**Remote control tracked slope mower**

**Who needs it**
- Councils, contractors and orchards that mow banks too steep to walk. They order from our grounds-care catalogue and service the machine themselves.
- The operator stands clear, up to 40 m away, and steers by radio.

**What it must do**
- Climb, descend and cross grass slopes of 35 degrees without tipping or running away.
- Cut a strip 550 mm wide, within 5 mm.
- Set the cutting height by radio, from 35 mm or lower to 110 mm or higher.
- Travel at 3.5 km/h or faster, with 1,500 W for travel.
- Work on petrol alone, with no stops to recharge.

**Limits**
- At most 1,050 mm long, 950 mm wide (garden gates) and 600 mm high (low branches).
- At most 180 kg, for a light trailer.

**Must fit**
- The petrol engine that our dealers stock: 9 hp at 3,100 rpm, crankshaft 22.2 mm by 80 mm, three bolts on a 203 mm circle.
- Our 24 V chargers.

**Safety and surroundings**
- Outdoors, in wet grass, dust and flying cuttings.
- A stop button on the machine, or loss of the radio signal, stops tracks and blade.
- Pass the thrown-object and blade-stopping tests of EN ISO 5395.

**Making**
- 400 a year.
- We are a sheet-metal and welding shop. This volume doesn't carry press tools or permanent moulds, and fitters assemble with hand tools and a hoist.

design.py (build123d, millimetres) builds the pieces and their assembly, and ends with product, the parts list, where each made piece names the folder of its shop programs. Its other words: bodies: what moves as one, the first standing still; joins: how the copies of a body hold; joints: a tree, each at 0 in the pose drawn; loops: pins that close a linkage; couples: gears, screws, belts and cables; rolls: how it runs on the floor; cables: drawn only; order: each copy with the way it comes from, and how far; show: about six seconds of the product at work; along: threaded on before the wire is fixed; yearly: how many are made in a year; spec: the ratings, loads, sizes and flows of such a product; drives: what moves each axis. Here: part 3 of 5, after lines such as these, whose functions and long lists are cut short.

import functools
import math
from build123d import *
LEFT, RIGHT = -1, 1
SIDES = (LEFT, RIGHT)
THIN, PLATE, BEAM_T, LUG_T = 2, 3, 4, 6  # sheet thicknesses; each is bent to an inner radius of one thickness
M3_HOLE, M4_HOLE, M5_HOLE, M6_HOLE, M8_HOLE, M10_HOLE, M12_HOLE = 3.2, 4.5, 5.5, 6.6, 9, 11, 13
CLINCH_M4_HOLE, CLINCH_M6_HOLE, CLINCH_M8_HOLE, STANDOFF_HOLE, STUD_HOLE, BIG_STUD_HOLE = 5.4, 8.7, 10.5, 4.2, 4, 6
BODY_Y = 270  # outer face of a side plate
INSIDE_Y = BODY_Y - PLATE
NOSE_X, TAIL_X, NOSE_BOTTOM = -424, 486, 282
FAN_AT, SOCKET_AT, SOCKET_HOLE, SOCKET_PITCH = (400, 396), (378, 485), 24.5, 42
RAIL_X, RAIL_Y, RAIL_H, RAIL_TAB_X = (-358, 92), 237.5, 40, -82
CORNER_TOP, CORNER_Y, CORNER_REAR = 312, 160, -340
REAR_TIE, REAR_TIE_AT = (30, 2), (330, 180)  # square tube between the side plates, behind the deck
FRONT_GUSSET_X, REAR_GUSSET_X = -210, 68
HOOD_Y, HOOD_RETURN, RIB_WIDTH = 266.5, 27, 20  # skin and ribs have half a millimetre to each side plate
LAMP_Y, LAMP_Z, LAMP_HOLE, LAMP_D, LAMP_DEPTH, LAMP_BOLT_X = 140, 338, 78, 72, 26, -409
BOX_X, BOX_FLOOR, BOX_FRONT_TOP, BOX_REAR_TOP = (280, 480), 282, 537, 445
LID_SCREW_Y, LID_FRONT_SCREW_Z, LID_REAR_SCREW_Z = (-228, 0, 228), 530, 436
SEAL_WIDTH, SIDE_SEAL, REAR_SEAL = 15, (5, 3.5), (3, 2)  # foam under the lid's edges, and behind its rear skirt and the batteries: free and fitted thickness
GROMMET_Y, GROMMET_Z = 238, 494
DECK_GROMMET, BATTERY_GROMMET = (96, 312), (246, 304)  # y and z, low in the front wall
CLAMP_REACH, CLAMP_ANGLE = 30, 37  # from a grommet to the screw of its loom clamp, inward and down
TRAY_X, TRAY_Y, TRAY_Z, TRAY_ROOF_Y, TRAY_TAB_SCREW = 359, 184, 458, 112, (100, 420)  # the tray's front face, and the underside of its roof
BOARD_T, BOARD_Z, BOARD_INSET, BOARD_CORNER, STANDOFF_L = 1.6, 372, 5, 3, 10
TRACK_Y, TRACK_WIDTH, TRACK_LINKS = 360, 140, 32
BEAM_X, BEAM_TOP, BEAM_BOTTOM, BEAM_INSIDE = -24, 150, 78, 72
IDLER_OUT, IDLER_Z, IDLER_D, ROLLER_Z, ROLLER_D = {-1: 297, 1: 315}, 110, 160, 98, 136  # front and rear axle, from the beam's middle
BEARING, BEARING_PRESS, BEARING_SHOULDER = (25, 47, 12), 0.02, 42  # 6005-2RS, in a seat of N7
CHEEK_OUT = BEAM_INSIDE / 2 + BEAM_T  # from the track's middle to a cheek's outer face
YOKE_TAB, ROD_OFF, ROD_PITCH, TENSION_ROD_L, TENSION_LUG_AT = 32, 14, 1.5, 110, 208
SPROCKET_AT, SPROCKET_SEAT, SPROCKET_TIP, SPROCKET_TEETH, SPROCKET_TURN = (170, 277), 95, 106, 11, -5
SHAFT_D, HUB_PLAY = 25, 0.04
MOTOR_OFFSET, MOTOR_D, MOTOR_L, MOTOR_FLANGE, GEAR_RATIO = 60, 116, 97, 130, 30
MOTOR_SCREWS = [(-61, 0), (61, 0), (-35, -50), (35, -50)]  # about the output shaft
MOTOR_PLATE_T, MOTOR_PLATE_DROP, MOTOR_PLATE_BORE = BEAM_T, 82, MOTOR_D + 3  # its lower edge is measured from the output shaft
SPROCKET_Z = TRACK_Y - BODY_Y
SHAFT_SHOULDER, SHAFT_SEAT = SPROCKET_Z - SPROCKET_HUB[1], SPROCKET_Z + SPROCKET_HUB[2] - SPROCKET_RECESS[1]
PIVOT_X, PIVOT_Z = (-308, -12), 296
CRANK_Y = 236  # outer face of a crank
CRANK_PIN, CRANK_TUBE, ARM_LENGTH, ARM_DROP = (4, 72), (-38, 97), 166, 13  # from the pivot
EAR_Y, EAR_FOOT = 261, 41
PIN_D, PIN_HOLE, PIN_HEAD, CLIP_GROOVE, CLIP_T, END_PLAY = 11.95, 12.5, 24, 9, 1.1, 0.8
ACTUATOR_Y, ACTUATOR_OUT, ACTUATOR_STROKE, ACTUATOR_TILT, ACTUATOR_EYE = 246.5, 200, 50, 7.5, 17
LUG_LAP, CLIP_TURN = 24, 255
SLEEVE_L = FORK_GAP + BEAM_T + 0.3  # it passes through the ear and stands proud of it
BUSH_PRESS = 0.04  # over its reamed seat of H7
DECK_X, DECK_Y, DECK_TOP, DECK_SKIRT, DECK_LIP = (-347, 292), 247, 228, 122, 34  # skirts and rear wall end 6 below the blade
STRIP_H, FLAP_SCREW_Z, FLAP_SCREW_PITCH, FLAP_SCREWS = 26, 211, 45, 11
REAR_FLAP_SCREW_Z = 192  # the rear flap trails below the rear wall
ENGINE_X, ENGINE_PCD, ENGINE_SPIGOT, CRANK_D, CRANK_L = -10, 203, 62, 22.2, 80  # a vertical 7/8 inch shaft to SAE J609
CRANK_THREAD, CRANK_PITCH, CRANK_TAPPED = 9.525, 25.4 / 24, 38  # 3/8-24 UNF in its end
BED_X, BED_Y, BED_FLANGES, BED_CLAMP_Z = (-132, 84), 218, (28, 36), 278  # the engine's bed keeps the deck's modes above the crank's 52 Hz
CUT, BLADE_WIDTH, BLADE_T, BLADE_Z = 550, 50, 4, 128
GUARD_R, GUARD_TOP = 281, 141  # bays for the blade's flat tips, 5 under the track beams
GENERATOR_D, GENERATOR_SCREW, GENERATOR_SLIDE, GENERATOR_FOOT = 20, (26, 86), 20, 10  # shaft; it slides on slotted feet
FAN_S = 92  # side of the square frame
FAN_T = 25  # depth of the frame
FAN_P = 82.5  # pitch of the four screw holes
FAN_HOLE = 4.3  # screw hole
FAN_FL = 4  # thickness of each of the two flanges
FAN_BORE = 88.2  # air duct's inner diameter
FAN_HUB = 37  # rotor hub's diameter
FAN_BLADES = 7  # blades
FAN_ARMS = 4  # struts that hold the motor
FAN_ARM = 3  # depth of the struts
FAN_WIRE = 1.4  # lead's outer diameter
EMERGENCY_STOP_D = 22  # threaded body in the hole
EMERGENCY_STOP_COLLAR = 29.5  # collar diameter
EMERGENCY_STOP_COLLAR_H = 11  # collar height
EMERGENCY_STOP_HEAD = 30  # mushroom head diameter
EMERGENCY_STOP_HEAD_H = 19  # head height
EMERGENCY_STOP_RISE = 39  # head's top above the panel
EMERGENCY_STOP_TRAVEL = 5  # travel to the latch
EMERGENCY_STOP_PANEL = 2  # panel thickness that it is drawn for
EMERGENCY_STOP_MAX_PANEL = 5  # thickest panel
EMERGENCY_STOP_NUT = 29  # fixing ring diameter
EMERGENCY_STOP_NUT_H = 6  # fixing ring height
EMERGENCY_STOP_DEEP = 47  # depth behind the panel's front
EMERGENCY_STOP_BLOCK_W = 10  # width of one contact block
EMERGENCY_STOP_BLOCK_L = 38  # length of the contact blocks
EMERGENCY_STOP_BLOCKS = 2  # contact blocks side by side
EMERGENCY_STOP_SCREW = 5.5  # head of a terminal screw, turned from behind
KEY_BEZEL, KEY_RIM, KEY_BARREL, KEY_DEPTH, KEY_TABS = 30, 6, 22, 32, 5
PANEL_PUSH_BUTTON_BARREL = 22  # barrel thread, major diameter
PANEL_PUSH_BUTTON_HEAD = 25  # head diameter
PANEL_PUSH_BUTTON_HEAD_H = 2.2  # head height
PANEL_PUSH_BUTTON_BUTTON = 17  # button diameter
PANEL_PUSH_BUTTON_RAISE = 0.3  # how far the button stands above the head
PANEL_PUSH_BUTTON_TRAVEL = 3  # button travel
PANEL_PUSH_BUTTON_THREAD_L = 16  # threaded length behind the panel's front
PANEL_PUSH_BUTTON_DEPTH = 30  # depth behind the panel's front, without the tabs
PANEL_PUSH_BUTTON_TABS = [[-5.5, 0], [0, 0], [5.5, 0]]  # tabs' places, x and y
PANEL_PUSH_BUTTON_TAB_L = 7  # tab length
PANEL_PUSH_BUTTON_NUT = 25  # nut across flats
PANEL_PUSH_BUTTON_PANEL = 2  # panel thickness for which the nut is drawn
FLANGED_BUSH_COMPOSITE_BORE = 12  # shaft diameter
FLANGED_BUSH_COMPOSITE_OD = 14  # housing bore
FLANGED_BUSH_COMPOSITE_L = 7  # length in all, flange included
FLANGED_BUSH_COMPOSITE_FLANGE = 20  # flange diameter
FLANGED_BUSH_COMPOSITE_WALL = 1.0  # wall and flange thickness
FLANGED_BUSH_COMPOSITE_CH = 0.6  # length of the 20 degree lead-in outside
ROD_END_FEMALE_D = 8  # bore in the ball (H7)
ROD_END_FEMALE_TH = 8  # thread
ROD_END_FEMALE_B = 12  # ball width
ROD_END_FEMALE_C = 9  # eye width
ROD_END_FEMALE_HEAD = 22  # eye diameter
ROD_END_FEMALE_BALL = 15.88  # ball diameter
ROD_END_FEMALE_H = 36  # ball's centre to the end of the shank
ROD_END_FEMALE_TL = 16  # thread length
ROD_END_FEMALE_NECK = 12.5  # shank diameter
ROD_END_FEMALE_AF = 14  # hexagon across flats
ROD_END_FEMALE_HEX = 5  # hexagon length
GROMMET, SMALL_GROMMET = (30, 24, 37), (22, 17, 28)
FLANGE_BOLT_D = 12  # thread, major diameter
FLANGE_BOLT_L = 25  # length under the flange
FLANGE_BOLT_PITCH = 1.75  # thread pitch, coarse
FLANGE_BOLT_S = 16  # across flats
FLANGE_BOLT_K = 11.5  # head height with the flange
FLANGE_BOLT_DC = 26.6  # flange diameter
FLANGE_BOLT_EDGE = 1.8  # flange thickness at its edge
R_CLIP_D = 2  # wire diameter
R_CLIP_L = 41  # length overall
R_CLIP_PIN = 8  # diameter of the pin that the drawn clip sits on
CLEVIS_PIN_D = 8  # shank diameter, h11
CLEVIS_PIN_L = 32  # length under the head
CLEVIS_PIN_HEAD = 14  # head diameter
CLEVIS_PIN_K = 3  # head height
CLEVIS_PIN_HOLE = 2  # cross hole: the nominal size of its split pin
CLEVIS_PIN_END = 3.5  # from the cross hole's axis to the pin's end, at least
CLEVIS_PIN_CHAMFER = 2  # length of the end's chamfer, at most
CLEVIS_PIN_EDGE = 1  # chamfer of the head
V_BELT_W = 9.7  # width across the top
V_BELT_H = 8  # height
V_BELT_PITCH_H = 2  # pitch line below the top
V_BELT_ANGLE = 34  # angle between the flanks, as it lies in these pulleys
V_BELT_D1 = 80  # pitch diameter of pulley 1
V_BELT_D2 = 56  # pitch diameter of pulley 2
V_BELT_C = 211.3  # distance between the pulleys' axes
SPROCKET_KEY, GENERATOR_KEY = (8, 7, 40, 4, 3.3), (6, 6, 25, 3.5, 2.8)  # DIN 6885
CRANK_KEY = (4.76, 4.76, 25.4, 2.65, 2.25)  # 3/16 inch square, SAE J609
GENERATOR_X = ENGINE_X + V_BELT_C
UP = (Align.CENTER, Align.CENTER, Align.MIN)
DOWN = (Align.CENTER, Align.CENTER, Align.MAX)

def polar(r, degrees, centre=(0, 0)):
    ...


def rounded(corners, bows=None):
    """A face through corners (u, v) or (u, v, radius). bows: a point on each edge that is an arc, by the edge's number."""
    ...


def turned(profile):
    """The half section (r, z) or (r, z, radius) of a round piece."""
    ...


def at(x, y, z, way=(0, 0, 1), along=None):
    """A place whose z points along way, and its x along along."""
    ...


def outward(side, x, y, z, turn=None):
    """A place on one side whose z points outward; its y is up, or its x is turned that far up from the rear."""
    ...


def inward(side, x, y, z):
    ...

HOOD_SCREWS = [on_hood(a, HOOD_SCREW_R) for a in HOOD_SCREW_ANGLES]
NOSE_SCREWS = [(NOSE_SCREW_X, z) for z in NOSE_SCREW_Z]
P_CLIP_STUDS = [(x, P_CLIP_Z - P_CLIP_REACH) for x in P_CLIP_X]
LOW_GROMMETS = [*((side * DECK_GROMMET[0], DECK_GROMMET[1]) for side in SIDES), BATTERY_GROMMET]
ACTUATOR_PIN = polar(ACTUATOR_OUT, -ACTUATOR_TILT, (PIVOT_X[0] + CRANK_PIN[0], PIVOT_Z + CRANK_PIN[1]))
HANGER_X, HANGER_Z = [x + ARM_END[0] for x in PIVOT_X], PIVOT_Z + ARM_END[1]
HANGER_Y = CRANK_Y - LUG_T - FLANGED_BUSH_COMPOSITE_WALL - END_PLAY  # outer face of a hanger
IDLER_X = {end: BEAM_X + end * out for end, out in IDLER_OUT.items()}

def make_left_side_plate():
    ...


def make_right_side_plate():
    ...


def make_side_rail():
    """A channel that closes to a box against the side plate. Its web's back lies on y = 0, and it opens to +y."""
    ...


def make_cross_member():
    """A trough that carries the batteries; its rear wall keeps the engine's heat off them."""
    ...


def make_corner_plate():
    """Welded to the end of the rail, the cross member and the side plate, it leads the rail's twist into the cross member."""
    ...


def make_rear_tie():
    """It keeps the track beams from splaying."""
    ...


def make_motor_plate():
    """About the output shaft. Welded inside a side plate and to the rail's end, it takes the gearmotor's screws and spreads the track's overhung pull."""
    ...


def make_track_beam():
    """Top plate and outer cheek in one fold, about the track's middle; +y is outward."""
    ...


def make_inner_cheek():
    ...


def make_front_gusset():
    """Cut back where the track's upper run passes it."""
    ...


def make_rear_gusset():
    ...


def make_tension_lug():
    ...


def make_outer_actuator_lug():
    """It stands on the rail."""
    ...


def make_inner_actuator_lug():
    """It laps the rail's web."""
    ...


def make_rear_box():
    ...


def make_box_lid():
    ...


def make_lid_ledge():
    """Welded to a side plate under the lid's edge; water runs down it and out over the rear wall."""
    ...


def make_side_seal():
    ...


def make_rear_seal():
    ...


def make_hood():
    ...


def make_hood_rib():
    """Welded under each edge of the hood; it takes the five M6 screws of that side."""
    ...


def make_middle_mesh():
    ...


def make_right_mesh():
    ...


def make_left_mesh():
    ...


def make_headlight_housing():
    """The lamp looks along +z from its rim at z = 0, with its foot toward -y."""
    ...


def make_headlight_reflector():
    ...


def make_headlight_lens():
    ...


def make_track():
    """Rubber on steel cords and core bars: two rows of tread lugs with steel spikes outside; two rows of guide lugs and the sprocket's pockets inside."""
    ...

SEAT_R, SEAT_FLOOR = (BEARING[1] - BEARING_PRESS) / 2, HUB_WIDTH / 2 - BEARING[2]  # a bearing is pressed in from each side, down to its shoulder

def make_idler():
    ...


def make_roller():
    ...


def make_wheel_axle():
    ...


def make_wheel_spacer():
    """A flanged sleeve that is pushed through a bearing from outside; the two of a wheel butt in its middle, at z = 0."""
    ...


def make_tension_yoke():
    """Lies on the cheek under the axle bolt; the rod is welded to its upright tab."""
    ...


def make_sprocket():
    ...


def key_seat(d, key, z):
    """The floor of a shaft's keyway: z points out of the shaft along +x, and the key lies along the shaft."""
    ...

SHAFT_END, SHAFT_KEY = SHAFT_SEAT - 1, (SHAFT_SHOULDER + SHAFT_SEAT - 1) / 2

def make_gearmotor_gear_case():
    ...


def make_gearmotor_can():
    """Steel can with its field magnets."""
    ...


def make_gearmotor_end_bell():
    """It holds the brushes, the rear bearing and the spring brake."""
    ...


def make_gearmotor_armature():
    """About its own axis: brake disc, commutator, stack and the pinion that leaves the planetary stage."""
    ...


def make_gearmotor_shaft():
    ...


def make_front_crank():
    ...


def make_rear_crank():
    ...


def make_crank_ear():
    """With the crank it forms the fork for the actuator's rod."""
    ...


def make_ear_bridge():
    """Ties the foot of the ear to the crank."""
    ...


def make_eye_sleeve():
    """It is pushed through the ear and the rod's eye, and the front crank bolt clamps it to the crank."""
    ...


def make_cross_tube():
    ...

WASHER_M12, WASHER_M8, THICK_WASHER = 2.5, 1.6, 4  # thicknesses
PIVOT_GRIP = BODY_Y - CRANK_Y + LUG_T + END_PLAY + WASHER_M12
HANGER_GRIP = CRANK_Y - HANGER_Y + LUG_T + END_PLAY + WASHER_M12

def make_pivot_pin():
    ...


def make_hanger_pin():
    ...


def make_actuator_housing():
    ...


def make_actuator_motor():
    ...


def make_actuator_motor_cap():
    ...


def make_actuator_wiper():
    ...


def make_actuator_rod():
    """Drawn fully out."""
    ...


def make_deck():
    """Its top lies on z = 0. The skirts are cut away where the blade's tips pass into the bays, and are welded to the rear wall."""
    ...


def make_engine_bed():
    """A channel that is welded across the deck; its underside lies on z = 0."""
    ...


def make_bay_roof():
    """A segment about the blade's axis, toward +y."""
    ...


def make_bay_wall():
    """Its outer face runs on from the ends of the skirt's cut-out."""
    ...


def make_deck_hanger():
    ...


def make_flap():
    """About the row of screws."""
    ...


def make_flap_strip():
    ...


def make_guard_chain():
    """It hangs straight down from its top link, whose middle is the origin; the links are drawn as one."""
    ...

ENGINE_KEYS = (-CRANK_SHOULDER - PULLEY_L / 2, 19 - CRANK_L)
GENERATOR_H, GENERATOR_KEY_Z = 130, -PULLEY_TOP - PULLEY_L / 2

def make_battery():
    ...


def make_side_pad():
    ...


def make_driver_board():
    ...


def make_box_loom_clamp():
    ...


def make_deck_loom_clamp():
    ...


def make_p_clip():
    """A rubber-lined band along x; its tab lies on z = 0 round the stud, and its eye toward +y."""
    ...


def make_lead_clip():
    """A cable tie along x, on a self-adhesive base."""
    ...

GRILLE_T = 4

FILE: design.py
def make_fan_grille():
    """Frame, filter mat and slatted cover."""
    with BuildPart() as grille:
        with BuildSketch():
            RectangleRounded(97, 95, 3)
            with GridLocations(FAN_P, FAN_P, 2, 2):
                Circle(M4_HOLE / 2, mode=Mode.SUBTRACT)
        extrude(amount=GRILLE_T)
        with BuildSketch():
            RectangleRounded(80, 78, 9)
        extrude(amount=GRILLE_T + 2)
        with BuildSketch(), GridLocations(0, 4.5, 1, 15):
            Rectangle(68, 2.5)
        extrude(amount=GRILLE_T + 2, mode=Mode.SUBTRACT)
    return grille.part


# ---------------------------------------------------------------- standard parts

HEXAGON = {4: (7, 2.8, 3.2, 5), 6: (10, 4, 5.2, 7), 8: (13, 5.3, 6.8, 9.2), 10: (16, 6.4, 8.4, 11.4), 12: (18, 7.5, 10.8, 14.4)}  # across flats, head, nut, lock nut


def hexagon(af):
    with BuildSketch() as face:
        RegularPolygon(af / 2, 6, major_radius=False)
    return face.sketch


def make_hex_bolt(d, length):
    af, head = HEXAGON[d][:2]
    with BuildPart() as bolt:
        extrude(hexagon(af), amount=head)
        Cone(af / 2 + 1.7 * head, af / 2 - 0.2, head, align=UP, mode=Mode.INTERSECT)
        Cylinder(d / 2, length, align=DOWN)
    return bolt.part


def make_cap_screw(d, length):
    head, key = {6: (10, 5), 8: (13, 6), 10: (16, 8), CRANK_THREAD: (14.3, 7.9)}[d]
    with BuildPart() as screw:
        revolve(turned([(0, -length), (d / 2, -length), (d / 2, 0), (head / 2, 0), (head / 2, 0.9 * d), (head / 2 - 0.1 * d, d), (0, d)]))
        extrude(Plane.XY.offset(d) * hexagon(key), amount=-0.55 * d, mode=Mode.SUBTRACT)
    return screw.part


def make_button_screw(length, flange=False):
    """M6."""
    with BuildPart() as screw:
        revolve(Plane.XZ * rounded([(0, -length), (3, -length), (3, 0), (5.25, 0), (5.25, 0.5), (2.4, 3.3), (0, 3.3)], {4: (4.2, 2.2)}))
        if flange:
            Cylinder(6.8, 1.2, align=UP)
        extrude(Plane.XY.offset(3.3) * hexagon(4), amount=-2.1, mode=Mode.SUBTRACT)
    return screw.part


def make_pan_screw(d, length):
    head, height = {3: (5.6, 2.4), 4: (8, 3.1), 5: (9.5, 3.7)}[d]
    with BuildPart() as screw:
        revolve(turned([(0, -length), (d / 2, -length), (d / 2, 0), (head / 2, 0), (head / 2, height, 0.55 * height), (0, height)]))
        with Locations((0, 0, height)):
            Box(d, d / 4, height, mode=Mode.SUBTRACT)
            Box(d / 4, d, height, mode=Mode.SUBTRACT)
    return screw.part


def make_nut(d, height=None, lock=False):
    af, _, plain, collar = HEXAGON[d]
    with BuildPart() as nut:
        extrude(hexagon(af), amount=height or plain)
        if lock:
            with Locations((0, 0, plain)):
                Cone(0.47 * af, 0.4 * af, collar - plain, align=UP)
        Hole(d / 2)
    return nut.part


def make_ring(bore, outside, thickness):
    with BuildPart() as ring:
        Cylinder(outside / 2, thickness, align=UP)
        Hole(bore / 2)
    return ring.part


def make_rod(d, length):
    with BuildPart() as rod:
        Cylinder(d / 2, length, align=DOWN)
    return rod.part


def make_stud(d, length):
    """Its head is pressed flush into the sheet."""
    with BuildPart() as stud:
        Cylinder(d / 2, length, align=UP)
    return stud.part


def make_clinch_nut(d):
    body, height, shank = {4: (7.9, 2, CLINCH_M4_HOLE), 6: (11, 4, CLINCH_M6_HOLE), 8: (12.7, 5.5, CLINCH_M8_HOLE)}[d]
    with BuildPart() as nut:
        Cylinder(body / 2, height, align=UP)
        Cylinder(shank / 2, 0.9, align=DOWN)
        Hole(d / 2)
    return nut.part


def make_e_clip():
    """It is pushed on from +y."""
    with BuildPart() as clip:
        with BuildSketch():
            Circle(9.25)
            Circle(CLIP_GROOVE / 2, mode=Mode.SUBTRACT)
            add(rounded([(-3.8, 0), (-3.8, -4), (-6, -10), (6, -10), (3.8, -4), (3.8, 0)]), mode=Mode.SUBTRACT)
        extrude(amount=CLIP_T)
    return clip.part


BEARING_SPLIT = 32  # where the two rings part


def make_bearing_inner():
    return make_ring(BEARING[0], BEARING_SPLIT, BEARING[2])


def make_bearing_outer():
    return make_ring(BEARING_SPLIT + 0.1, BEARING[1], BEARING[2])


def make_fan_frame():
    with BuildPart() as frame:
        with BuildSketch(Plane.XY, Plane.XY.offset(FAN_T - FAN_FL)):
            RectangleRounded(FAN_S, FAN_S, (FAN_S - FAN_P) * 0.42)
        extrude(amount=FAN_FL)
        with Locations((0, 0, FAN_T / 2)):
            Cylinder(FAN_S / 2 - 0.2, FAN_T)
            Cylinder(FAN_BORE / 2, FAN_T, mode=Mode.SUBTRACT)
        with Locations((0, 0, FAN_ARM / 2)):
            Cylinder(FAN_HUB / 2, FAN_ARM)  # motor's base, with the circuit board inside
        reach = (FAN_BORE + 1 - FAN_HUB) / 2 + 1
        for k in range(FAN_ARMS):
            with Locations(Location((0, 0, 0), (0, 0, 360 / FAN_ARMS * k - 90)) * Location((FAN_HUB / 2 - 1 + reach / 2, 0, FAN_ARM / 2))):
                Box(reach, 2 * FAN_WIRE + 1.4, FAN_ARM)
        with Locations(*[(x, y, FAN_T / 2) for x in (-FAN_P / 2, FAN_P / 2) for y in (-FAN_P / 2, FAN_P / 2)]):
            Cylinder(FAN_HOLE / 2 + 2, FAN_T)  # ribbed corners take the screws' pull
            Cylinder(FAN_HOLE / 2, FAN_T, mode=Mode.SUBTRACT)
        with Locations((0, -FAN_HUB / 2 + 1 - FAN_S / 2, FAN_WIRE / 2)):
            Box(2 * FAN_WIRE + 0.1, FAN_S, FAN_WIRE + 0.1, mode=Mode.SUBTRACT)  # the leads' channel, out through the flange
    return frame.part


def make_fan_rotor():
    low, high = FAN_ARM + 0.4, FAN_T - 0.5
    tall, tip = high - low - 0.8, FAN_BORE / 2 - 0.012 * FAN_S - 0.1
    with BuildPart() as blade:
        for r, lean in ((FAN_HUB / 2 - 0.6, 48), (tip + 2, 28)):
            c, s = math.cos(math.radians(lean)), math.sin(math.radians(lean))
            half = tall / s / 2 * 0.94
            with BuildSketch(Plane((r, 0, (low + high) / 2), (0, c, s), (1, 0, 0))):
                with BuildLine():
                    ThreePointArc((-half, 0), (0, half * 0.14 + 0.5 + FAN_S / 150), (half, 0))
                    ThreePointArc((half, 0), (0, half * 0.14), (-half, 0))
                make_face()
        loft()
        with Locations((0, 0, (low + high) / 2)):
            Cylinder(tip, high - low, mode=Mode.INTERSECT)
    with BuildPart() as rotor:
        with Locations((0, 0, (low + high) / 2)):
            Cylinder(FAN_HUB / 2, high - low)
        fillet(rotor.edges().group_by(Axis.Z)[-1], FAN_HUB * 0.04)
        for k in range(FAN_BLADES):
            add(blade.part.rotate(Axis.Z, 360 / FAN_BLADES * k))
    return rotor.part


def make_emergency_stop_body():
    with BuildPart() as body:
        Cylinder(EMERGENCY_STOP_COLLAR / 2, EMERGENCY_STOP_COLLAR_H, align=UP)
        fillet(body.edges().group_by(Axis.Z)[-1], 1.2)
        Cylinder(EMERGENCY_STOP_D / 2, EMERGENCY_STOP_MAX_PANEL + EMERGENCY_STOP_NUT_H + 2, rotation=(180, 0, 0), align=UP)
        with Locations((0, 0, EMERGENCY_STOP_COLLAR_H)):
            Cylinder(0.41 * EMERGENCY_STOP_D + 0.15, 2 * EMERGENCY_STOP_TRAVEL + 2, mode=Mode.SUBTRACT)  # the head's stem slides here
    return body.part


def make_emergency_stop_head():
    with BuildPart() as head:
        with Locations((0, 0, EMERGENCY_STOP_RISE - EMERGENCY_STOP_HEAD_H / 2)):
            Cylinder(EMERGENCY_STOP_HEAD / 2, EMERGENCY_STOP_HEAD_H)
        fillet(head.edges().group_by(Axis.Z)[-1], 0.5 * EMERGENCY_STOP_HEAD_H)
        fillet(head.edges().group_by(Axis.Z)[0], 1.5)
        with Locations((0, 0, EMERGENCY_STOP_COLLAR_H - 0.8)):
            Cylinder(0.41 * EMERGENCY_STOP_D, EMERGENCY_STOP_RISE - EMERGENCY_STOP_COLLAR_H - 2, align=UP)
        with BuildSketch(Plane.XY.offset(EMERGENCY_STOP_RISE)):  # arrows that show the way to turn
            for a in (0, 120, 240):
                SlotArc(CenterArc((0, 0), 0.19 * EMERGENCY_STOP_HEAD, a, 60), 0.035 * EMERGENCY_STOP_HEAD)
                with Locations(Location((0.19 * EMERGENCY_STOP_HEAD * math.cos(math.radians(a)), 0.19 * EMERGENCY_STOP_HEAD * math.sin(math.radians(a)), 0), (0, 0, a + 30))):
                    RegularPolygon(0.07 * EMERGENCY_STOP_HEAD, 3)
        extrude(amount=-0.7, mode=Mode.SUBTRACT)
    return head.part


def make_emergency_stop_nut():
    with BuildPart() as nut:
        with Locations((0, 0, -EMERGENCY_STOP_PANEL - EMERGENCY_STOP_NUT_H / 2)):
            Cylinder(EMERGENCY_STOP_NUT / 2, EMERGENCY_STOP_NUT_H)
            with PolarLocations(EMERGENCY_STOP_NUT / 2, 12):
                Cylinder(0.05 * EMERGENCY_STOP_NUT, EMERGENCY_STOP_NUT_H, mode=Mode.SUBTRACT)
            Cylinder(EMERGENCY_STOP_D / 2, EMERGENCY_STOP_NUT_H, mode=Mode.SUBTRACT)
    return nut.part


def make_emergency_stop_contacts():
    top = -EMERGENCY_STOP_MAX_PANEL - EMERGENCY_STOP_NUT_H - 2
    with BuildPart() as contacts:
        with Locations((0, 0, top - 3)):
            Box(EMERGENCY_STOP_COLLAR, EMERGENCY_STOP_COLLAR, 6)  # coupling on the body's end
        fillet(contacts.edges().filter_by(Axis.Z), 2)
        with Locations((0, 0, (top - 6 - EMERGENCY_STOP_DEEP) / 2)):
            with GridLocations(EMERGENCY_STOP_BLOCK_W, 0, EMERGENCY_STOP_BLOCKS, 1):
                Box(EMERGENCY_STOP_BLOCK_W - 0.3, EMERGENCY_STOP_BLOCK_L, EMERGENCY_STOP_DEEP + top - 6)
        with GridLocations(EMERGENCY_STOP_BLOCK_W, EMERGENCY_STOP_BLOCK_L, EMERGENCY_STOP_BLOCKS, 2):
            with Locations((0, 0, 8 - EMERGENCY_STOP_DEEP)):
                Box(4.5, 12, 4.5, mode=Mode.SUBTRACT)  # the wire goes in at the block's end
        with GridLocations(EMERGENCY_STOP_BLOCK_W, EMERGENCY_STOP_BLOCK_L - 10, EMERGENCY_STOP_BLOCKS, 2):
            with Locations((0, 0, -EMERGENCY_STOP_DEEP)):
                Cylinder(EMERGENCY_STOP_SCREW / 2 + 0.5, 6, mode=Mode.SUBTRACT)
            with Locations((0, 0, 2.2 - EMERGENCY_STOP_DEEP)):
                Cylinder(EMERGENCY_STOP_SCREW / 2, 2.4)  # terminal screw, sunk
            with Locations((0, 0, 1 - EMERGENCY_STOP_DEEP)):
                Box(EMERGENCY_STOP_SCREW, 1, 1.6, mode=Mode.SUBTRACT)
    return contacts.part


def make_key_switch_barrel():
    with BuildPart() as barrel:
        revolve(turned([(0, -KEY_DEPTH), (10, -KEY_DEPTH), (10, -16), (KEY_BARREL / 2, -16), (KEY_BARREL / 2, 0), (KEY_BEZEL / 2, 0), (KEY_BEZEL / 2, KEY_RIM, 2), (0, KEY_RIM)]))  # M22
        with Locations((0, 0, -20)):
            Cylinder(7.55, 20 + KEY_RIM, align=UP, mode=Mode.SUBTRACT)
        with Locations((0, 0, -KEY_DEPTH)), GridLocations(2 * KEY_TABS, 0, 2, 1):
            Box(0.8, 6.3, 9, align=DOWN)
    return barrel.part


def make_key_switch_lock():
    """The plug with its key in."""
    with BuildPart() as lock:
        with Locations((0, 0, -20)):
            Cylinder(7.5, 20 + KEY_RIM, align=UP)
        with BuildSketch(Plane.YZ):
            add(rounded([(-4, 0), (4, 0), (4, 14), (12, 16, 5), (12, 34, 7), (-12, 34, 7), (-12, 16, 5), (-4, 14)]))
            with Locations((0, 29)):
                Circle(2.5, mode=Mode.SUBTRACT)
        extrude(amount=1, both=True)
    return lock.part


def make_panel_push_button_body():
    with BuildPart() as body:
        with Locations((0, 0, PANEL_PUSH_BUTTON_HEAD_H / 2)):
            Cylinder(PANEL_PUSH_BUTTON_HEAD / 2, PANEL_PUSH_BUTTON_HEAD_H)
        chamfer(body.edges().sort_by(Axis.Z)[-1], 0.8)
        with Locations((0, 0, -PANEL_PUSH_BUTTON_THREAD_L / 2)):
            Cylinder(PANEL_PUSH_BUTTON_BARREL / 2, PANEL_PUSH_BUTTON_THREAD_L)
        with Locations((0, 0, -PANEL_PUSH_BUTTON_DEPTH / 2)):
            Cylinder(PANEL_PUSH_BUTTON_BARREL / 2 - 1, PANEL_PUSH_BUTTON_DEPTH)  # plastic switch block
        with Locations(*[(x, y, -PANEL_PUSH_BUTTON_DEPTH - PANEL_PUSH_BUTTON_TAB_L / 2) for x, y in PANEL_PUSH_BUTTON_TABS]):
            Box(0.5, 2.8, PANEL_PUSH_BUTTON_TAB_L)
        with Locations(*[Location((x, y, -PANEL_PUSH_BUTTON_DEPTH - PANEL_PUSH_BUTTON_TAB_L + 2), (0, 90, 0)) for x, y in PANEL_PUSH_BUTTON_TABS]):
            Cylinder(0.6, 1, mode=Mode.SUBTRACT)
        with Locations((0, 0, PANEL_PUSH_BUTTON_HEAD_H - 2.6 - PANEL_PUSH_BUTTON_TRAVEL)):
            Cylinder(PANEL_PUSH_BUTTON_BUTTON / 2 + 0.1, 9, align=UP, mode=Mode.SUBTRACT)
    return body.part


def make_panel_push_button_button():
    with BuildPart() as button:
        with Locations((0, 0, PANEL_PUSH_BUTTON_HEAD_H - 2.5)):
            Cylinder(PANEL_PUSH_BUTTON_BUTTON / 2, 2.5 + PANEL_PUSH_BUTTON_RAISE, align=UP)
        fillet(button.edges().sort_by(Axis.Z)[-1], 0.25)
    return button.part


def make_panel_push_button_nut():
    with BuildPart() as nut:
        with BuildSketch(Plane.XY.offset(-PANEL_PUSH_BUTTON_PANEL)):
            RegularPolygon(PANEL_PUSH_BUTTON_NUT / 2, 6, major_radius=False)
            Circle(PANEL_PUSH_BUTTON_BARREL / 2 + 0.04, mode=Mode.SUBTRACT)
        extrude(amount=-3)
    return nut.part


def make_flanged_bush_composite_bush():
    lead = FLANGED_BUSH_COMPOSITE_CH * math.tan(math.radians(20))
    with BuildPart() as bush:
        with Locations((0, 0, FLANGED_BUSH_COMPOSITE_WALL - FLANGED_BUSH_COMPOSITE_L)):
            Cylinder((FLANGED_BUSH_COMPOSITE_OD + BUSH_PRESS) / 2, FLANGED_BUSH_COMPOSITE_L, align=UP)
        chamfer(bush.edges().filter_by(GeomType.CIRCLE).sort_by(Axis.Z)[0], FLANGED_BUSH_COMPOSITE_CH, lead, reference=bush.faces().filter_by(GeomType.CYLINDER)[0])
        Cylinder(FLANGED_BUSH_COMPOSITE_FLANGE / 2, FLANGED_BUSH_COMPOSITE_WALL, align=UP)
        Cylinder(FLANGED_BUSH_COMPOSITE_BORE / 2, 3 * FLANGED_BUSH_COMPOSITE_L, mode=Mode.SUBTRACT)
        fillet(bush.edges().filter_by(GeomType.CIRCLE).group_by(Axis.Z)[-1].sort_by(SortBy.RADIUS)[0], 0.9 * FLANGED_BUSH_COMPOSITE_WALL)  # the bend
        with Locations((0, -FLANGED_BUSH_COMPOSITE_FLANGE / 2, 0)):
            Box(0.1 + 0.008 * FLANGED_BUSH_COMPOSITE_OD, FLANGED_BUSH_COMPOSITE_FLANGE, 3 * FLANGED_BUSH_COMPOSITE_L, mode=Mode.SUBTRACT)  # the joint
    return bush.part


def make_rod_end_female_body():
    with BuildPart() as body:
        with Locations(Location((0, 0, 0), (90, 0, 0))):
            Cylinder(ROD_END_FEMALE_HEAD / 2, ROD_END_FEMALE_C)
        fillet(body.edges().filter_by(GeomType.CIRCLE), ROD_END_FEMALE_C * 0.15)
        with Locations((0, 0, -ROD_END_FEMALE_H)):
            Cylinder(ROD_END_FEMALE_NECK / 2, ROD_END_FEMALE_H - ROD_END_FEMALE_BALL / 4 - ROD_END_FEMALE_HEAD / 4, align=UP)
        with BuildSketch(Plane.XY.offset(-ROD_END_FEMALE_H)):
            RegularPolygon(ROD_END_FEMALE_AF / 2, 6, major_radius=False)
        extrude(amount=ROD_END_FEMALE_HEX)
        with Locations((0, 0, -ROD_END_FEMALE_H)):
            Cylinder(ROD_END_FEMALE_TH / 2, ROD_END_FEMALE_TL, align=UP, mode=Mode.SUBTRACT)  # tapped
        with Locations(Location((0, ROD_END_FEMALE_C / 2, 0), (90, 0, 0)), Location((0, -ROD_END_FEMALE_C / 2, 0), (90, 0, 0))):
            Cylinder(ROD_END_FEMALE_BALL * 0.35 + ROD_END_FEMALE_HEAD * 0.15, ROD_END_FEMALE_C * 0.1, mode=Mode.SUBTRACT)  # the race lies a little below the eye's faces
        Sphere(ROD_END_FEMALE_BALL / 2 + 0.03, mode=Mode.SUBTRACT)
    return body.part


def make_rod_end_female_ball():
    with BuildPart() as ball:
        Sphere(ROD_END_FEMALE_BALL / 2)
        Box(ROD_END_FEMALE_BALL, ROD_END_FEMALE_B, ROD_END_FEMALE_BALL, mode=Mode.INTERSECT)
        with Locations(Location((0, 0, 0), (90, 0, 0))):
            Cylinder(ROD_END_FEMALE_D / 2, ROD_END_FEMALE_B, mode=Mode.SUBTRACT)
    return ball.part


def make_grommet(sizes):
    """Its flange lies on z = 0; the tapered lip is pushed through the sheet."""
    (hole, bore, flange), f = (d / 2 for d in sizes), 2.2
    with BuildPart() as grommet:
        revolve(turned([(bore, f, 0.8), (flange, f, 1.2), (flange, 0), (hole, 0), (hole, -THIN), (hole + 0.8, -THIN), (hole - 0.5, -THIN - f), (bore, -THIN - f, 0.8)]))
    return grommet.part

def make_flange_bolt_bolt():
    with BuildPart() as bolt:
        with BuildSketch():
            RegularPolygon(FLANGE_BOLT_S / 2, 6, major_radius=False)
        extrude(amount=FLANGE_BOLT_K)
        Cone(0.475 * FLANGE_BOLT_S + 1.732 * FLANGE_BOLT_K, 0.475 * FLANGE_BOLT_S, FLANGE_BOLT_K, align=UP, mode=Mode.INTERSECT)  # takes the top corners off
        Cylinder(FLANGE_BOLT_DC / 2, FLANGE_BOLT_EDGE, align=UP)
        with Locations((0, 0, FLANGE_BOLT_EDGE)):
            Cone(FLANGE_BOLT_DC / 2, FLANGE_BOLT_S / 2, 0.22 * (FLANGE_BOLT_DC - FLANGE_BOLT_S), align=UP)  # the flange slopes up to the flats
        with Locations((0, 0, FLANGE_BOLT_PITCH - FLANGE_BOLT_L)):
            Cylinder(FLANGE_BOLT_D / 2, FLANGE_BOLT_L - FLANGE_BOLT_PITCH, align=UP)
        with Locations((0, 0, -FLANGE_BOLT_L)):
            Cone(FLANGE_BOLT_D / 2 - 0.7 * FLANGE_BOLT_PITCH, FLANGE_BOLT_D / 2, FLANGE_BOLT_PITCH, align=UP)
    return bolt.part


def make_r_clip_clip():
    grip = (R_CLIP_PIN + R_CLIP_D) / 2 + 0.05  # the wire's middle, round the pin
    loop, bend = 2.4 * R_CLIP_D, 2 * R_CLIP_D
    # the bends before and behind the pin have their centres at (-x, y) and (x, y); the loop's is at (back, loop)
    y = 3.2 * R_CLIP_D
    x = math.sqrt((grip + bend) ** 2 - y ** 2)
    back = -x - math.sqrt((bend + loop) ** 2 - (y - loop) ** 2)
    f, g = loop / (loop + bend), grip / (grip + bend)
    tip = R_CLIP_L + back - loop - R_CLIP_D / 2
    with BuildPart() as clip:
        with BuildLine() as wire:
            Line((tip, 0), (back, 0))
            a = TangentArc((back, 0), (back + f * (-x - back), loop + f * (y - loop)), tangent=(-1, 0))
            b = TangentArc(a @ 1, (-g * x, g * y), tangent=a % 1)
            c = TangentArc(b @ 1, (g * x, g * y), tangent=b % 1)
            TangentArc(c @ 1, (x + 0.77 * bend, y - 0.64 * bend), tangent=c % 1)  # the lip
        with BuildSketch(Plane((tip, 0, 0), z_dir=(-1, 0, 0))):
            Circle(R_CLIP_D / 2)
        sweep(path=wire.line)
        chamfer(clip.faces().filter_by(Plane.YZ).sort_by(Axis.X)[-1].edges(), 0.2 * R_CLIP_D)
    return clip.part


def make_clevis_pin_pin():
    with BuildPart() as pin:
        Cylinder(CLEVIS_PIN_D / 2, CLEVIS_PIN_L, align=DOWN)
        end = pin.faces().sort_by(Axis.Z)[0]
        chamfer(end.edges(), 0.4 * CLEVIS_PIN_CHAMFER, CLEVIS_PIN_CHAMFER, reference=end)
        Cylinder(CLEVIS_PIN_HEAD / 2, CLEVIS_PIN_K, align=UP)
        chamfer(pin.faces().sort_by(Axis.Z)[-1].edges(), CLEVIS_PIN_EDGE)
        with Locations(Location((0, 0, CLEVIS_PIN_END - CLEVIS_PIN_L), (90, 0, 0))):
            Cylinder(CLEVIS_PIN_HOLE / 2, 2 * CLEVIS_PIN_D, mode=Mode.SUBTRACT)
    return pin.part


def make_v_belt_belt():
    a = math.asin((V_BELT_D1 - V_BELT_D2) / 2 / V_BELT_C)  # slope of the runs
    r1, r2 = V_BELT_D1 / 2, V_BELT_D2 / 2
    top1, top2 = (r1 * math.sin(a), r1 * math.cos(a)), (V_BELT_C + r2 * math.sin(a), r2 * math.cos(a))
    low = V_BELT_W / 2 - V_BELT_H * math.tan(math.radians(V_BELT_ANGLE / 2))  # half the width at the bottom
    up, down = V_BELT_PITCH_H, V_BELT_PITCH_H - V_BELT_H
    with BuildPart() as belt:
        with BuildLine() as pitch_line:
            Line(top1, top2)
            ThreePointArc(top2, (V_BELT_C + r2, 0), (top2[0], -top2[1]))
            Line((top2[0], -top2[1]), (top1[0], -top1[1]))
            ThreePointArc((top1[0], -top1[1]), (-r1, 0), top1)
        with BuildSketch(Plane(origin=(*top1, 0), x_dir=(math.sin(a), math.cos(a), 0), z_dir=(math.cos(a), -math.sin(a), 0))):
            with BuildLine():  # the section, its top outwards
                Polyline((up, -V_BELT_W / 2), (up, V_BELT_W / 2), (down, low), (down, -low), close=True)
            make_face()
        sweep(path=pitch_line.wire())
    return belt.part


def make_parallel_key(sizes):
    width, height, length = sizes[:3]
    with BuildPart() as key:
        with BuildSketch():
            SlotOverall(length, width)
        extrude(amount=height)
        chamfer(key.faces().sort_by(Axis.Z)[0].edges() + key.faces().sort_by(Axis.Z)[-1].edges(), 0.3)
    return key.part


# ---------------------------------------------------------------- places; lists run from left to right, and front to rear on each side

ENDS = [(side, end) for side in SIDES for end in (-1, 1)]
WHEELS = [(side, IDLER_X[end], IDLER_Z) for side, end in ENDS] + [(side, BEAM_X, ROLLER_Z) for side in SIDES]  # four idlers, two rollers
HUBS = [outward(side, x, TRACK_Y, z) for side, x, z in WHEELS]
HUB_SIDES = [hub * Rot(turn, 0, 0) for hub in HUBS for turn in (180, 0)]  # inboard, outboard
BEARING_SEATS = [side * Pos(0, 0, SEAT_FLOOR) for side in HUB_SIDES]
# Each end axle has a tensioner on the inner and on the outer cheek; its x points to the beam's middle
TENSIONERS = [at(IDLER_X[end], side * (TRACK_Y + face * CHEEK_OUT), IDLER_Z, (0, side * face, 0), (-end, 0, 0)) for side, end in ENDS for face in (-1, 1)]
TENSION_LUGS = [place * Pos(IDLER_OUT[ENDS[k // 2][1]] - TENSION_LUG_AT, 0, 0) for k, place in enumerate(TENSIONERS)]
TENSION_NUTS = [place * at(x, 0, ROD_OFF, (way, 0, 0)) for place in TENSION_LUGS for x, way in ((0, -1), (LUG_T, 1))]  # adjusting nut, lock nut
ROLLER_FACES = [at(BEAM_X, side * (TRACK_Y + face * CHEEK_OUT), ROLLER_Z, (0, side * face, 0)) for side in SIDES for face in (-1, 1)]
MOTORS = [outward(side, SPROCKET_AT[0], BODY_Y, SPROCKET_AT[1]) for side in SIDES]
SHAFTS = [outward(side, SPROCKET_AT[0], BODY_Y, SPROCKET_AT[1], SPROCKET_TURN) for side in SIDES]
PIVOTS = [(side, x) for side in SIDES for x in PIVOT_X]
HANGERS = [(side, x) for side in SIDES for x in HANGER_X]
CRANK_IN = CRANK_Y - LUG_T
BALL_Y = CRANK_IN - WASHER_M8 - ROD_END_FEMALE_B / 2
PIN_Z = PIVOT_Z + CRANK_PIN[1]
# A rod end's shank points along its own -z, toward the other end of the tie rod
ROD_ENDS = [at(x + CRANK_PIN[0], side * BALL_Y, PIN_Z, (way, 0, 0), (0, 0, 1)) for side in SIDES for x, way in zip(PIVOT_X, (-1, 1))]
TIE_ROD_L = 250
ACTUATOR_WAY = (-math.cos(math.radians(ACTUATOR_TILT)), 0, math.sin(math.radians(ACTUATOR_TILT)))
ACTUATORS = [at(ACTUATOR_PIN[0], side * ACTUATOR_Y, ACTUATOR_PIN[1], ACTUATOR_WAY, (ACTUATOR_WAY[2], 0, -ACTUATOR_WAY[0])) for side in SIDES]
LUG_IN = RAIL_Y - BEAM_T  # inner face of the actuator's fork
LAMPS = [at(NOSE_X, side * LAMP_Y, LAMP_Z, (-1, 0, 0), (0, -1, 0)) for side in SIDES]
FLAPS = [at(x, 0, z, (way, 0, 0), (0, way, 0)) for x, z, way in zip(DECK_X, (FLAP_SCREW_Z, REAR_FLAP_SCREW_Z), (-1, 1))]
ON_BED = DECK_TOP + PLATE
ENGINE, GENERATOR = Location((ENGINE_X, 0, ON_BED)), Location((GENERATOR_X, 0, DECK_TOP))
BLADE = Location((ENGINE_X, 0, BLADE_Z), (0, 0, 90))
UNDER_DECK, IN_BOX, BELOW = DECK_TOP - PLATE, BOX_FLOOR + THIN, (0, 0, -1)
FAN = inward(LEFT, FAN_AT[0], INSIDE_Y - FAN_T, FAN_AT[1]) * Rot(180, 0, 0)
BOARD_X = TRAY_X + STANDOFF_L
CLAMPS = [*(at(BOX_X[0] + THIN, side * GROMMET_Y, GROMMET_Z, (1, 0, 0), (0, *polar(1, side * CLAMP_ANGLE + 90 * (1 + side)))) for side in SIDES),
          at(BED_X[1], -DECK_GROMMET[0], BED_CLAMP_Z, (1, 0, 0), BELOW),
          *(at(BOX_X[0] + THIN, y, z, (1, 0, 0), (0, -y, 0)) for y, z in LOW_GROMMETS[:2])]  # two high in the box, one on the engine's bed, two low in the box
P_CLIPS = [outward(LEFT, x, -INSIDE_Y, z) for x, z in P_CLIP_STUDS]
ROOF = TRAY_Z + THIN
UPRIGHT = Rot(90, 0, 0)  # stands a flat piece up, its z toward the left

if __name__ == "__main__":
    rail, beam, cheek, front_gusset, rear_gusset = make_side_rail(), make_track_beam(), make_inner_cheek(), make_front_gusset(), make_rear_gusset()
    tension_lug, outer_lug, inner_lug, rib, track, idler, roller = make_tension_lug(), make_outer_actuator_lug(), make_inner_actuator_lug(), make_hood_rib(), make_track(), make_idler(), make_roller()
    lamp, reflector, lens, sprocket, axle, spacer = make_headlight_housing(), make_headlight_reflector(), make_headlight_lens(), make_sprocket(), make_wheel_axle(), make_wheel_spacer()
    inner_ring, outer_ring, axle_bolt, yoke = make_bearing_inner(), make_bearing_outer(), make_flange_bolt_bolt(), make_tension_yoke()
    corner_plate, motor_plate, ledge, side_seal, grille, p_clip = make_corner_plate(), make_motor_plate(), make_lid_ledge(), make_side_seal(), make_fan_grille(), make_p_clip()
    gear_case, can, bell, armature, shaft = make_gearmotor_gear_case(), make_gearmotor_can(), make_gearmotor_end_bell(), make_gearmotor_armature(), make_gearmotor_shaft()
    front_crank, rear_crank, ear, bridge, sleeve, bush = make_front_crank(), make_rear_crank(), make_crank_ear(), make_ear_bridge(), make_eye_sleeve(), make_flanged_bush_composite_bush()
    pivot_pin, hanger_pin, clip, rod_end, ball = make_pivot_pin(), make_hanger_pin(), make_e_clip(), make_rod_end_female_body(), make_rod_end_female_ball()
    actuator, actuator_motor, motor_cap, wiper, actuator_rod = make_actuator_housing(), make_actuator_motor(), make_actuator_motor_cap(), make_actuator_wiper(), make_actuator_rod()
    roof, wall, hanger, flap, strip, chain, battery = make_bay_roof(), make_bay_wall(), make_deck_hanger(), make_flap(), make_flap_strip(), make_guard_chain(), make_battery()
    sprocket_key, crank_key, clevis_pin, r_clip = make_parallel_key(SPROCKET_KEY), make_parallel_key(CRANK_KEY), make_clevis_pin_pin(), make_r_clip_clip()
    grommet, small_grommet, driver, flap_screw = make_grommet(GROMMET), make_grommet(SMALL_GROMMET), make_driver_board(), make_button_screw(20, flange=True)
    hex_6x10, hex_8x16, hex_8x25, hex_8x35, hex_8x60, hex_10x30 = make_hex_bolt(6, 10), *(make_hex_bolt(8, length) for length in (16, 25, 35, 60)), make_hex_bolt(10, 30)
    cap_6x10, cap_8x25, cap_10x20, button_12, button_16 = make_cap_screw(6, 10), make_cap_screw(8, 25), make_cap_screw(10, 20), make_button_screw(12), make_button_screw(16)
    box_clamp, deck_clamp, lead_clip, side_pad, stud, big_stud = make_box_loom_clamp(), make_deck_loom_clamp(), make_lead_clip(), make_side_pad(), make_stud(4, 12), make_stud(6, 16)
    pan_3x6, pan_5x12, pan_4x8, pan_4x10, pan_4x12, pan_4x16, pan_4x40 = make_pan_screw(3, 6), make_pan_screw(5, 12), *(make_pan_screw(4, length) for length in (8, 10, 12, 16, 40))
    lock_4, lock_6, lock_8, nut_10, thin_8 = *(make_nut(d, lock=True) for d in (4, 6, 8)), make_nut(10), make_nut(8, 4)
    washer_8, washer_10, washer_12, thick_10 = make_ring(8.4, 16, WASHER_M8), make_ring(10.5, 20, 2), make_ring(13, 24, WASHER_M12), make_ring(10.5, 30, THICK_WASHER)
    clinch_4, clinch_6, clinch_8, standoff, tension_rod, tie_rod = *(make_clinch_nut(d) for d in (4, 6, 8)), make_ring(3, STANDOFF_HOLE, STANDOFF_L), make_rod(10, TENSION_ROD_L), make_rod(8, TIE_ROD_L)
    assembly = Compound(children=[
        Location((0, -BODY_Y, 0)) * make_left_side_plate(),  # Left side plate-1
        Location((0, BODY_Y, 0)) * make_right_side_plate(),  # Right side plate-1
        *[at(0, side * RAIL_Y, PIVOT_Z, (0, 0, side)) * rail for side in SIDES],  # Side rail
        Location() * make_cross_member(),  # Cross member-1
        *[at(0, 0, CORNER_TOP - PLATE / 2, (0, 0, side)) * corner_plate for side in SIDES],  # Corner plate
        Pos(REAR_TIE_AT[0], 0, REAR_TIE_AT[1]) * UPRIGHT * make_rear_tie(),  # Rear tie-1
        *[place * Pos(0, 0, -PLATE - MOTOR_PLATE_T / 2) * motor_plate for place in MOTORS],  # Motor plate
        *[at(BEAM_X, side * TRACK_Y, 0, along=(side, 0, 0)) * beam for side in SIDES],  # Track beam
        *[outward(side, BEAM_X, TRACK_Y - CHEEK_OUT, 0) * cheek for side in SIDES],  # Inner cheek
        *[at(FRONT_GUSSET_X + LUG_T * (side == LEFT), side * BODY_Y, BEAM_TOP, (side, 0, 0), (0, side, 0)) * front_gusset for side in SIDES],  # Front gusset
        *[at(REAR_GUSSET_X + LUG_T * (side == LEFT), side * BODY_Y, BEAM_TOP, (side, 0, 0), (0, side, 0)) * rear_gusset for side in SIDES],  # Rear gusset
        *[place * at(0, 0, 0, (1, 0, 0), (0, 0, 1)) * tension_lug for place in TENSION_LUGS],  # Tension lug
        *[Pos(ACTUATOR_PIN[0], side * (LUG_IN + BEAM_T / 2) + BEAM_T / 2, ACTUATOR_PIN[1]) * UPRIGHT * inner_lug for side in SIDES],  # Inner actuator lug
        *[Pos(ACTUATOR_PIN[0], side * (2 * ACTUATOR_Y - LUG_IN - BEAM_T / 2) + BEAM_T / 2, ACTUATOR_PIN[1]) * UPRIGHT * outer_lug for side in SIDES],  # Outer actuator lug
        Location() * make_rear_box(),  # Rear box-1
        Location() * make_box_lid(),  # Box lid-1
        *[Location((0, side * (INSIDE_Y - SEAL_WIDTH / 2), 0)) * ledge for side in SIDES],  # Lid ledge
        *[Location((0, side * (INSIDE_Y - SEAL_WIDTH / 2), 0)) * side_seal for side in SIDES],  # Side seal
        at(BOX_X[1], 0, LID_REAR_SCREW_Z, (1, 0, 0)) * make_rear_seal(),  # Rear seal-1
        *[at(x, y, z, (way, 0, 0)) * clinch_4 for x, z, way in ((BOX_X[0] + THIN, LID_FRONT_SCREW_Z, 1), (BOX_X[1] - THIN, LID_REAR_SCREW_Z, -1)) for y in LID_SCREW_Y],  # Lid nut
        *[at(x, y, z, (way, 0, 0)) * pan_4x10 for x, z, way in ((BOX_X[0] - THIN, LID_FRONT_SCREW_Z, -1), (BOX_X[1] + REAR_SEAL[1] + THIN, LID_REAR_SCREW_Z, 1)) for y in LID_SCREW_Y],  # Lid screw with thread lock
        Location() * make_hood(),  # Hood-1
        *[Pos(0, side * (HOOD_Y - LUG_T / 2) + LUG_T / 2, 0) * UPRIGHT * rib for side in SIDES],  # Hood rib
        Location() * make_left_mesh(),  # Left vent mesh-1
        Location() * make_middle_mesh(),  # Middle vent mesh-1
        Location() * make_right_mesh(),  # Right vent mesh-1
        *[outward(side, x, BODY_Y, z) * cap_6x10 for side in SIDES for x, z in HOOD_SCREWS],  # Hood screw with thread lock
        *[outward(side, x, BODY_Y, z) * hex_6x10 for side in SIDES for x, z in NOSE_SCREWS],  # Nose bolt with thread lock
        *[place * lamp for place in LAMPS],  # Headlight housing
        *[place * reflector for place in LAMPS],  # Headlight reflector
        *[place * lens for place in LAMPS],  # Headlight lens
        *[at(LAMP_BOLT_X, side * LAMP_Y, NOSE_BOTTOM, BELOW) * hex_8x16 for side in SIDES],  # Headlight bolt with thread lock
        *[Location((0, side * TRACK_Y, 0)) * track for side in SIDES],  # Track
        *[hub * idler for hub in HUBS[:4]],  # Idler
        *[hub * roller for hub in HUBS[4:]],  # Roller
        *[seat * inner_ring for seat in BEARING_SEATS],  # Bearing inner ring
        *[seat * outer_ring for seat in BEARING_SEATS],  # Bearing outer ring
        *[side * spacer for side in HUB_SIDES],  # Wheel spacer
        *[hub * axle for hub in HUBS],  # Wheel axle
        *[place * axle_bolt for place in [place * Pos(0, 0, BEAM_T) for place in TENSIONERS] + ROLLER_FACES],  # Axle bolt with thread lock
        *[place * yoke for place in TENSIONERS],  # Tension yoke
        *[place * at(YOKE_TAB, 0, ROD_OFF, (-1, 0, 0)) * tension_rod for place in TENSIONERS],  # Tension rod
        *[place * nut_10 for place in TENSION_NUTS],  # Tension nut
        *[place * gear_case for place in MOTORS],  # Gearmotor gear case
        *[place * can for place in MOTORS],  # Gearmotor can
        *[place * bell for place in MOTORS],  # Gearmotor end bell with brake
        *[place * Pos(0, MOTOR_OFFSET, 0) * armature for place in MOTORS],  # Gearmotor armature
        *[place * shaft for place in SHAFTS],  # Gearmotor shaft
        *[place * at(u, v, -PLATE - MOTOR_PLATE_T, BELOW) * cap_8x25 for place in MOTORS for u, v in MOTOR_SCREWS],  # Gearmotor screw with thread lock
        *[place * key_seat(SHAFT_D, SPROCKET_KEY, SHAFT_KEY) * sprocket_key for place in SHAFTS],  # Sprocket key
        *[ENGINE * key_seat(CRANK_D, CRANK_KEY, z) * crank_key for z in ENGINE_KEYS],  # Crankshaft key
        GENERATOR * key_seat(GENERATOR_D, GENERATOR_KEY, GENERATOR_KEY_Z) * make_parallel_key(GENERATOR_KEY),  # Generator key-1
        *[place * Pos(0, 0, SPROCKET_Z) * sprocket for place in SHAFTS],  # Sprocket
        *[place * Pos(0, 0, SHAFT_SEAT) * thick_10 for place in SHAFTS],  # Sprocket washer
        *[place * Pos(0, 0, SHAFT_SEAT + THICK_WASHER) * cap_10x20 for place in SHAFTS],  # Sprocket screw with thread lock
        *[Pos(PIVOT_X[0], side * (CRANK_Y - LUG_T / 2), PIVOT_Z) * UPRIGHT * front_crank for side in SIDES],  # Front crank
        *[Pos(PIVOT_X[1], side * (CRANK_Y - LUG_T / 2), PIVOT_Z) * UPRIGHT * rear_crank for side in SIDES],  # Rear crank
        *[Pos(PIVOT_X[0], side * (EAR_Y - BEAM_T / 2), PIVOT_Z) * UPRIGHT * ear for side in SIDES],  # Crank ear
        *[Pos(PIVOT_X[0] - 4.5, side * (EAR_Y - BEAM_T + CRANK_Y) / 2, PIVOT_Z + EAR_FOOT + 1) * bridge for side in SIDES],  # Ear bridge
        Pos(PIVOT_X[0] + CRANK_TUBE[0], 0, PIVOT_Z + CRANK_TUBE[1]) * UPRIGHT * make_cross_tube(),  # Cross tube-1
        *[place * bush for place in [outward(side, x, CRANK_Y, PIVOT_Z) for side, x in PIVOTS] + [inward(side, x, CRANK_IN, HANGER_Z) for side, x in HANGERS]],  # Crank bush
        *[outward(side, x, BODY_Y, PIVOT_Z) * pivot_pin for side, x in PIVOTS],  # Pivot pin
        *[inward(side, x, HANGER_Y - LUG_T, HANGER_Z) * hanger_pin for side, x in HANGERS],  # Hanger pin
        *[place * washer_12 for place in [inward(side, x, CRANK_IN - END_PLAY, PIVOT_Z) for side, x in PIVOTS] + [outward(side, x, CRANK_Y + END_PLAY, HANGER_Z) for side, x in HANGERS]],  # Pin washer
        *[place * clip for place in [outward(-side, x, PIVOT_GRIP - BODY_Y, PIVOT_Z) for side, x in PIVOTS] + [outward(side, x, HANGER_Y - LUG_T + HANGER_GRIP, HANGER_Z, 90 + 90 * side) for side, x in HANGERS]],  # Pin clip
        *[place * rod_end for place in ROD_ENDS],  # Rod end
        *[place * ball for place in ROD_ENDS],  # Rod end ball
        *[place * at(0, 0, -ROD_END_FEMALE_H, BELOW) * thin_8 for place in ROD_ENDS],  # Tie rod nut
        *[place * Pos(0, 0, (TIE_ROD_L - PIVOT_X[1] + PIVOT_X[0]) / 2) * tie_rod for place in ROD_ENDS[::2]],  # Tie rod
        *[outward(side, PIVOT_X[0] + CRANK_PIN[0], CRANK_Y + SLEEVE_L, PIN_Z) * hex_8x60 for side in SIDES],  # Front crank bolt
        *[outward(side, PIVOT_X[0] + CRANK_PIN[0], CRANK_Y, PIN_Z) * sleeve for side in SIDES],  # Eye sleeve
        *[outward(side, PIVOT_X[1] + CRANK_PIN[0], CRANK_Y, PIN_Z) * hex_8x35 for side in SIDES],  # Rear crank bolt
        *[inward(side, x + CRANK_PIN[0], CRANK_IN, PIN_Z) * washer_8 for side, x in PIVOTS],  # Crank washer
        *[inward(side, x + CRANK_PIN[0], BALL_Y - ROD_END_FEMALE_B / 2, PIN_Z) * lock_8 for side, x in PIVOTS],  # Crank nut
        *[place * actuator for place in ACTUATORS],  # Actuator housing
        *[place * actuator_motor for place in ACTUATORS],  # Actuator motor
        *[place * motor_cap for place in ACTUATORS],  # Actuator motor cap
        *[place * wiper for place in ACTUATORS],  # Actuator wiper
        *[place * actuator_rod for place in ACTUATORS],  # Actuator rod
        *[outward(-side, ACTUATOR_PIN[0], -LUG_IN, ACTUATOR_PIN[1], CLIP_TURN - 90) * clevis_pin for side in SIDES],  # Actuator pin
        *[outward(side, ACTUATOR_PIN[0], LUG_IN + CLEVIS_PIN_L - CLEVIS_PIN_END, ACTUATOR_PIN[1], CLIP_TURN) * r_clip for side in SIDES],  # Actuator pin clip
        Location((0, 0, DECK_TOP)) * make_deck(),  # Deck-1
        Location((0, 0, DECK_TOP)) * make_engine_bed(),  # Engine bed-1
        *[at(ENGINE_X, 0, GUARD_TOP - THIN, along=(side, 0, 0)) * roof for side in SIDES],  # Bay roof
        *[at(ENGINE_X, 0, DECK_SKIRT, along=(side, 0, 0)) * wall for side in SIDES],  # Bay wall
        *[Pos(x, side * (HANGER_Y - LUG_T / 2), HANGER_Z) * UPRIGHT * hanger for side, x in HANGERS],  # Deck hanger
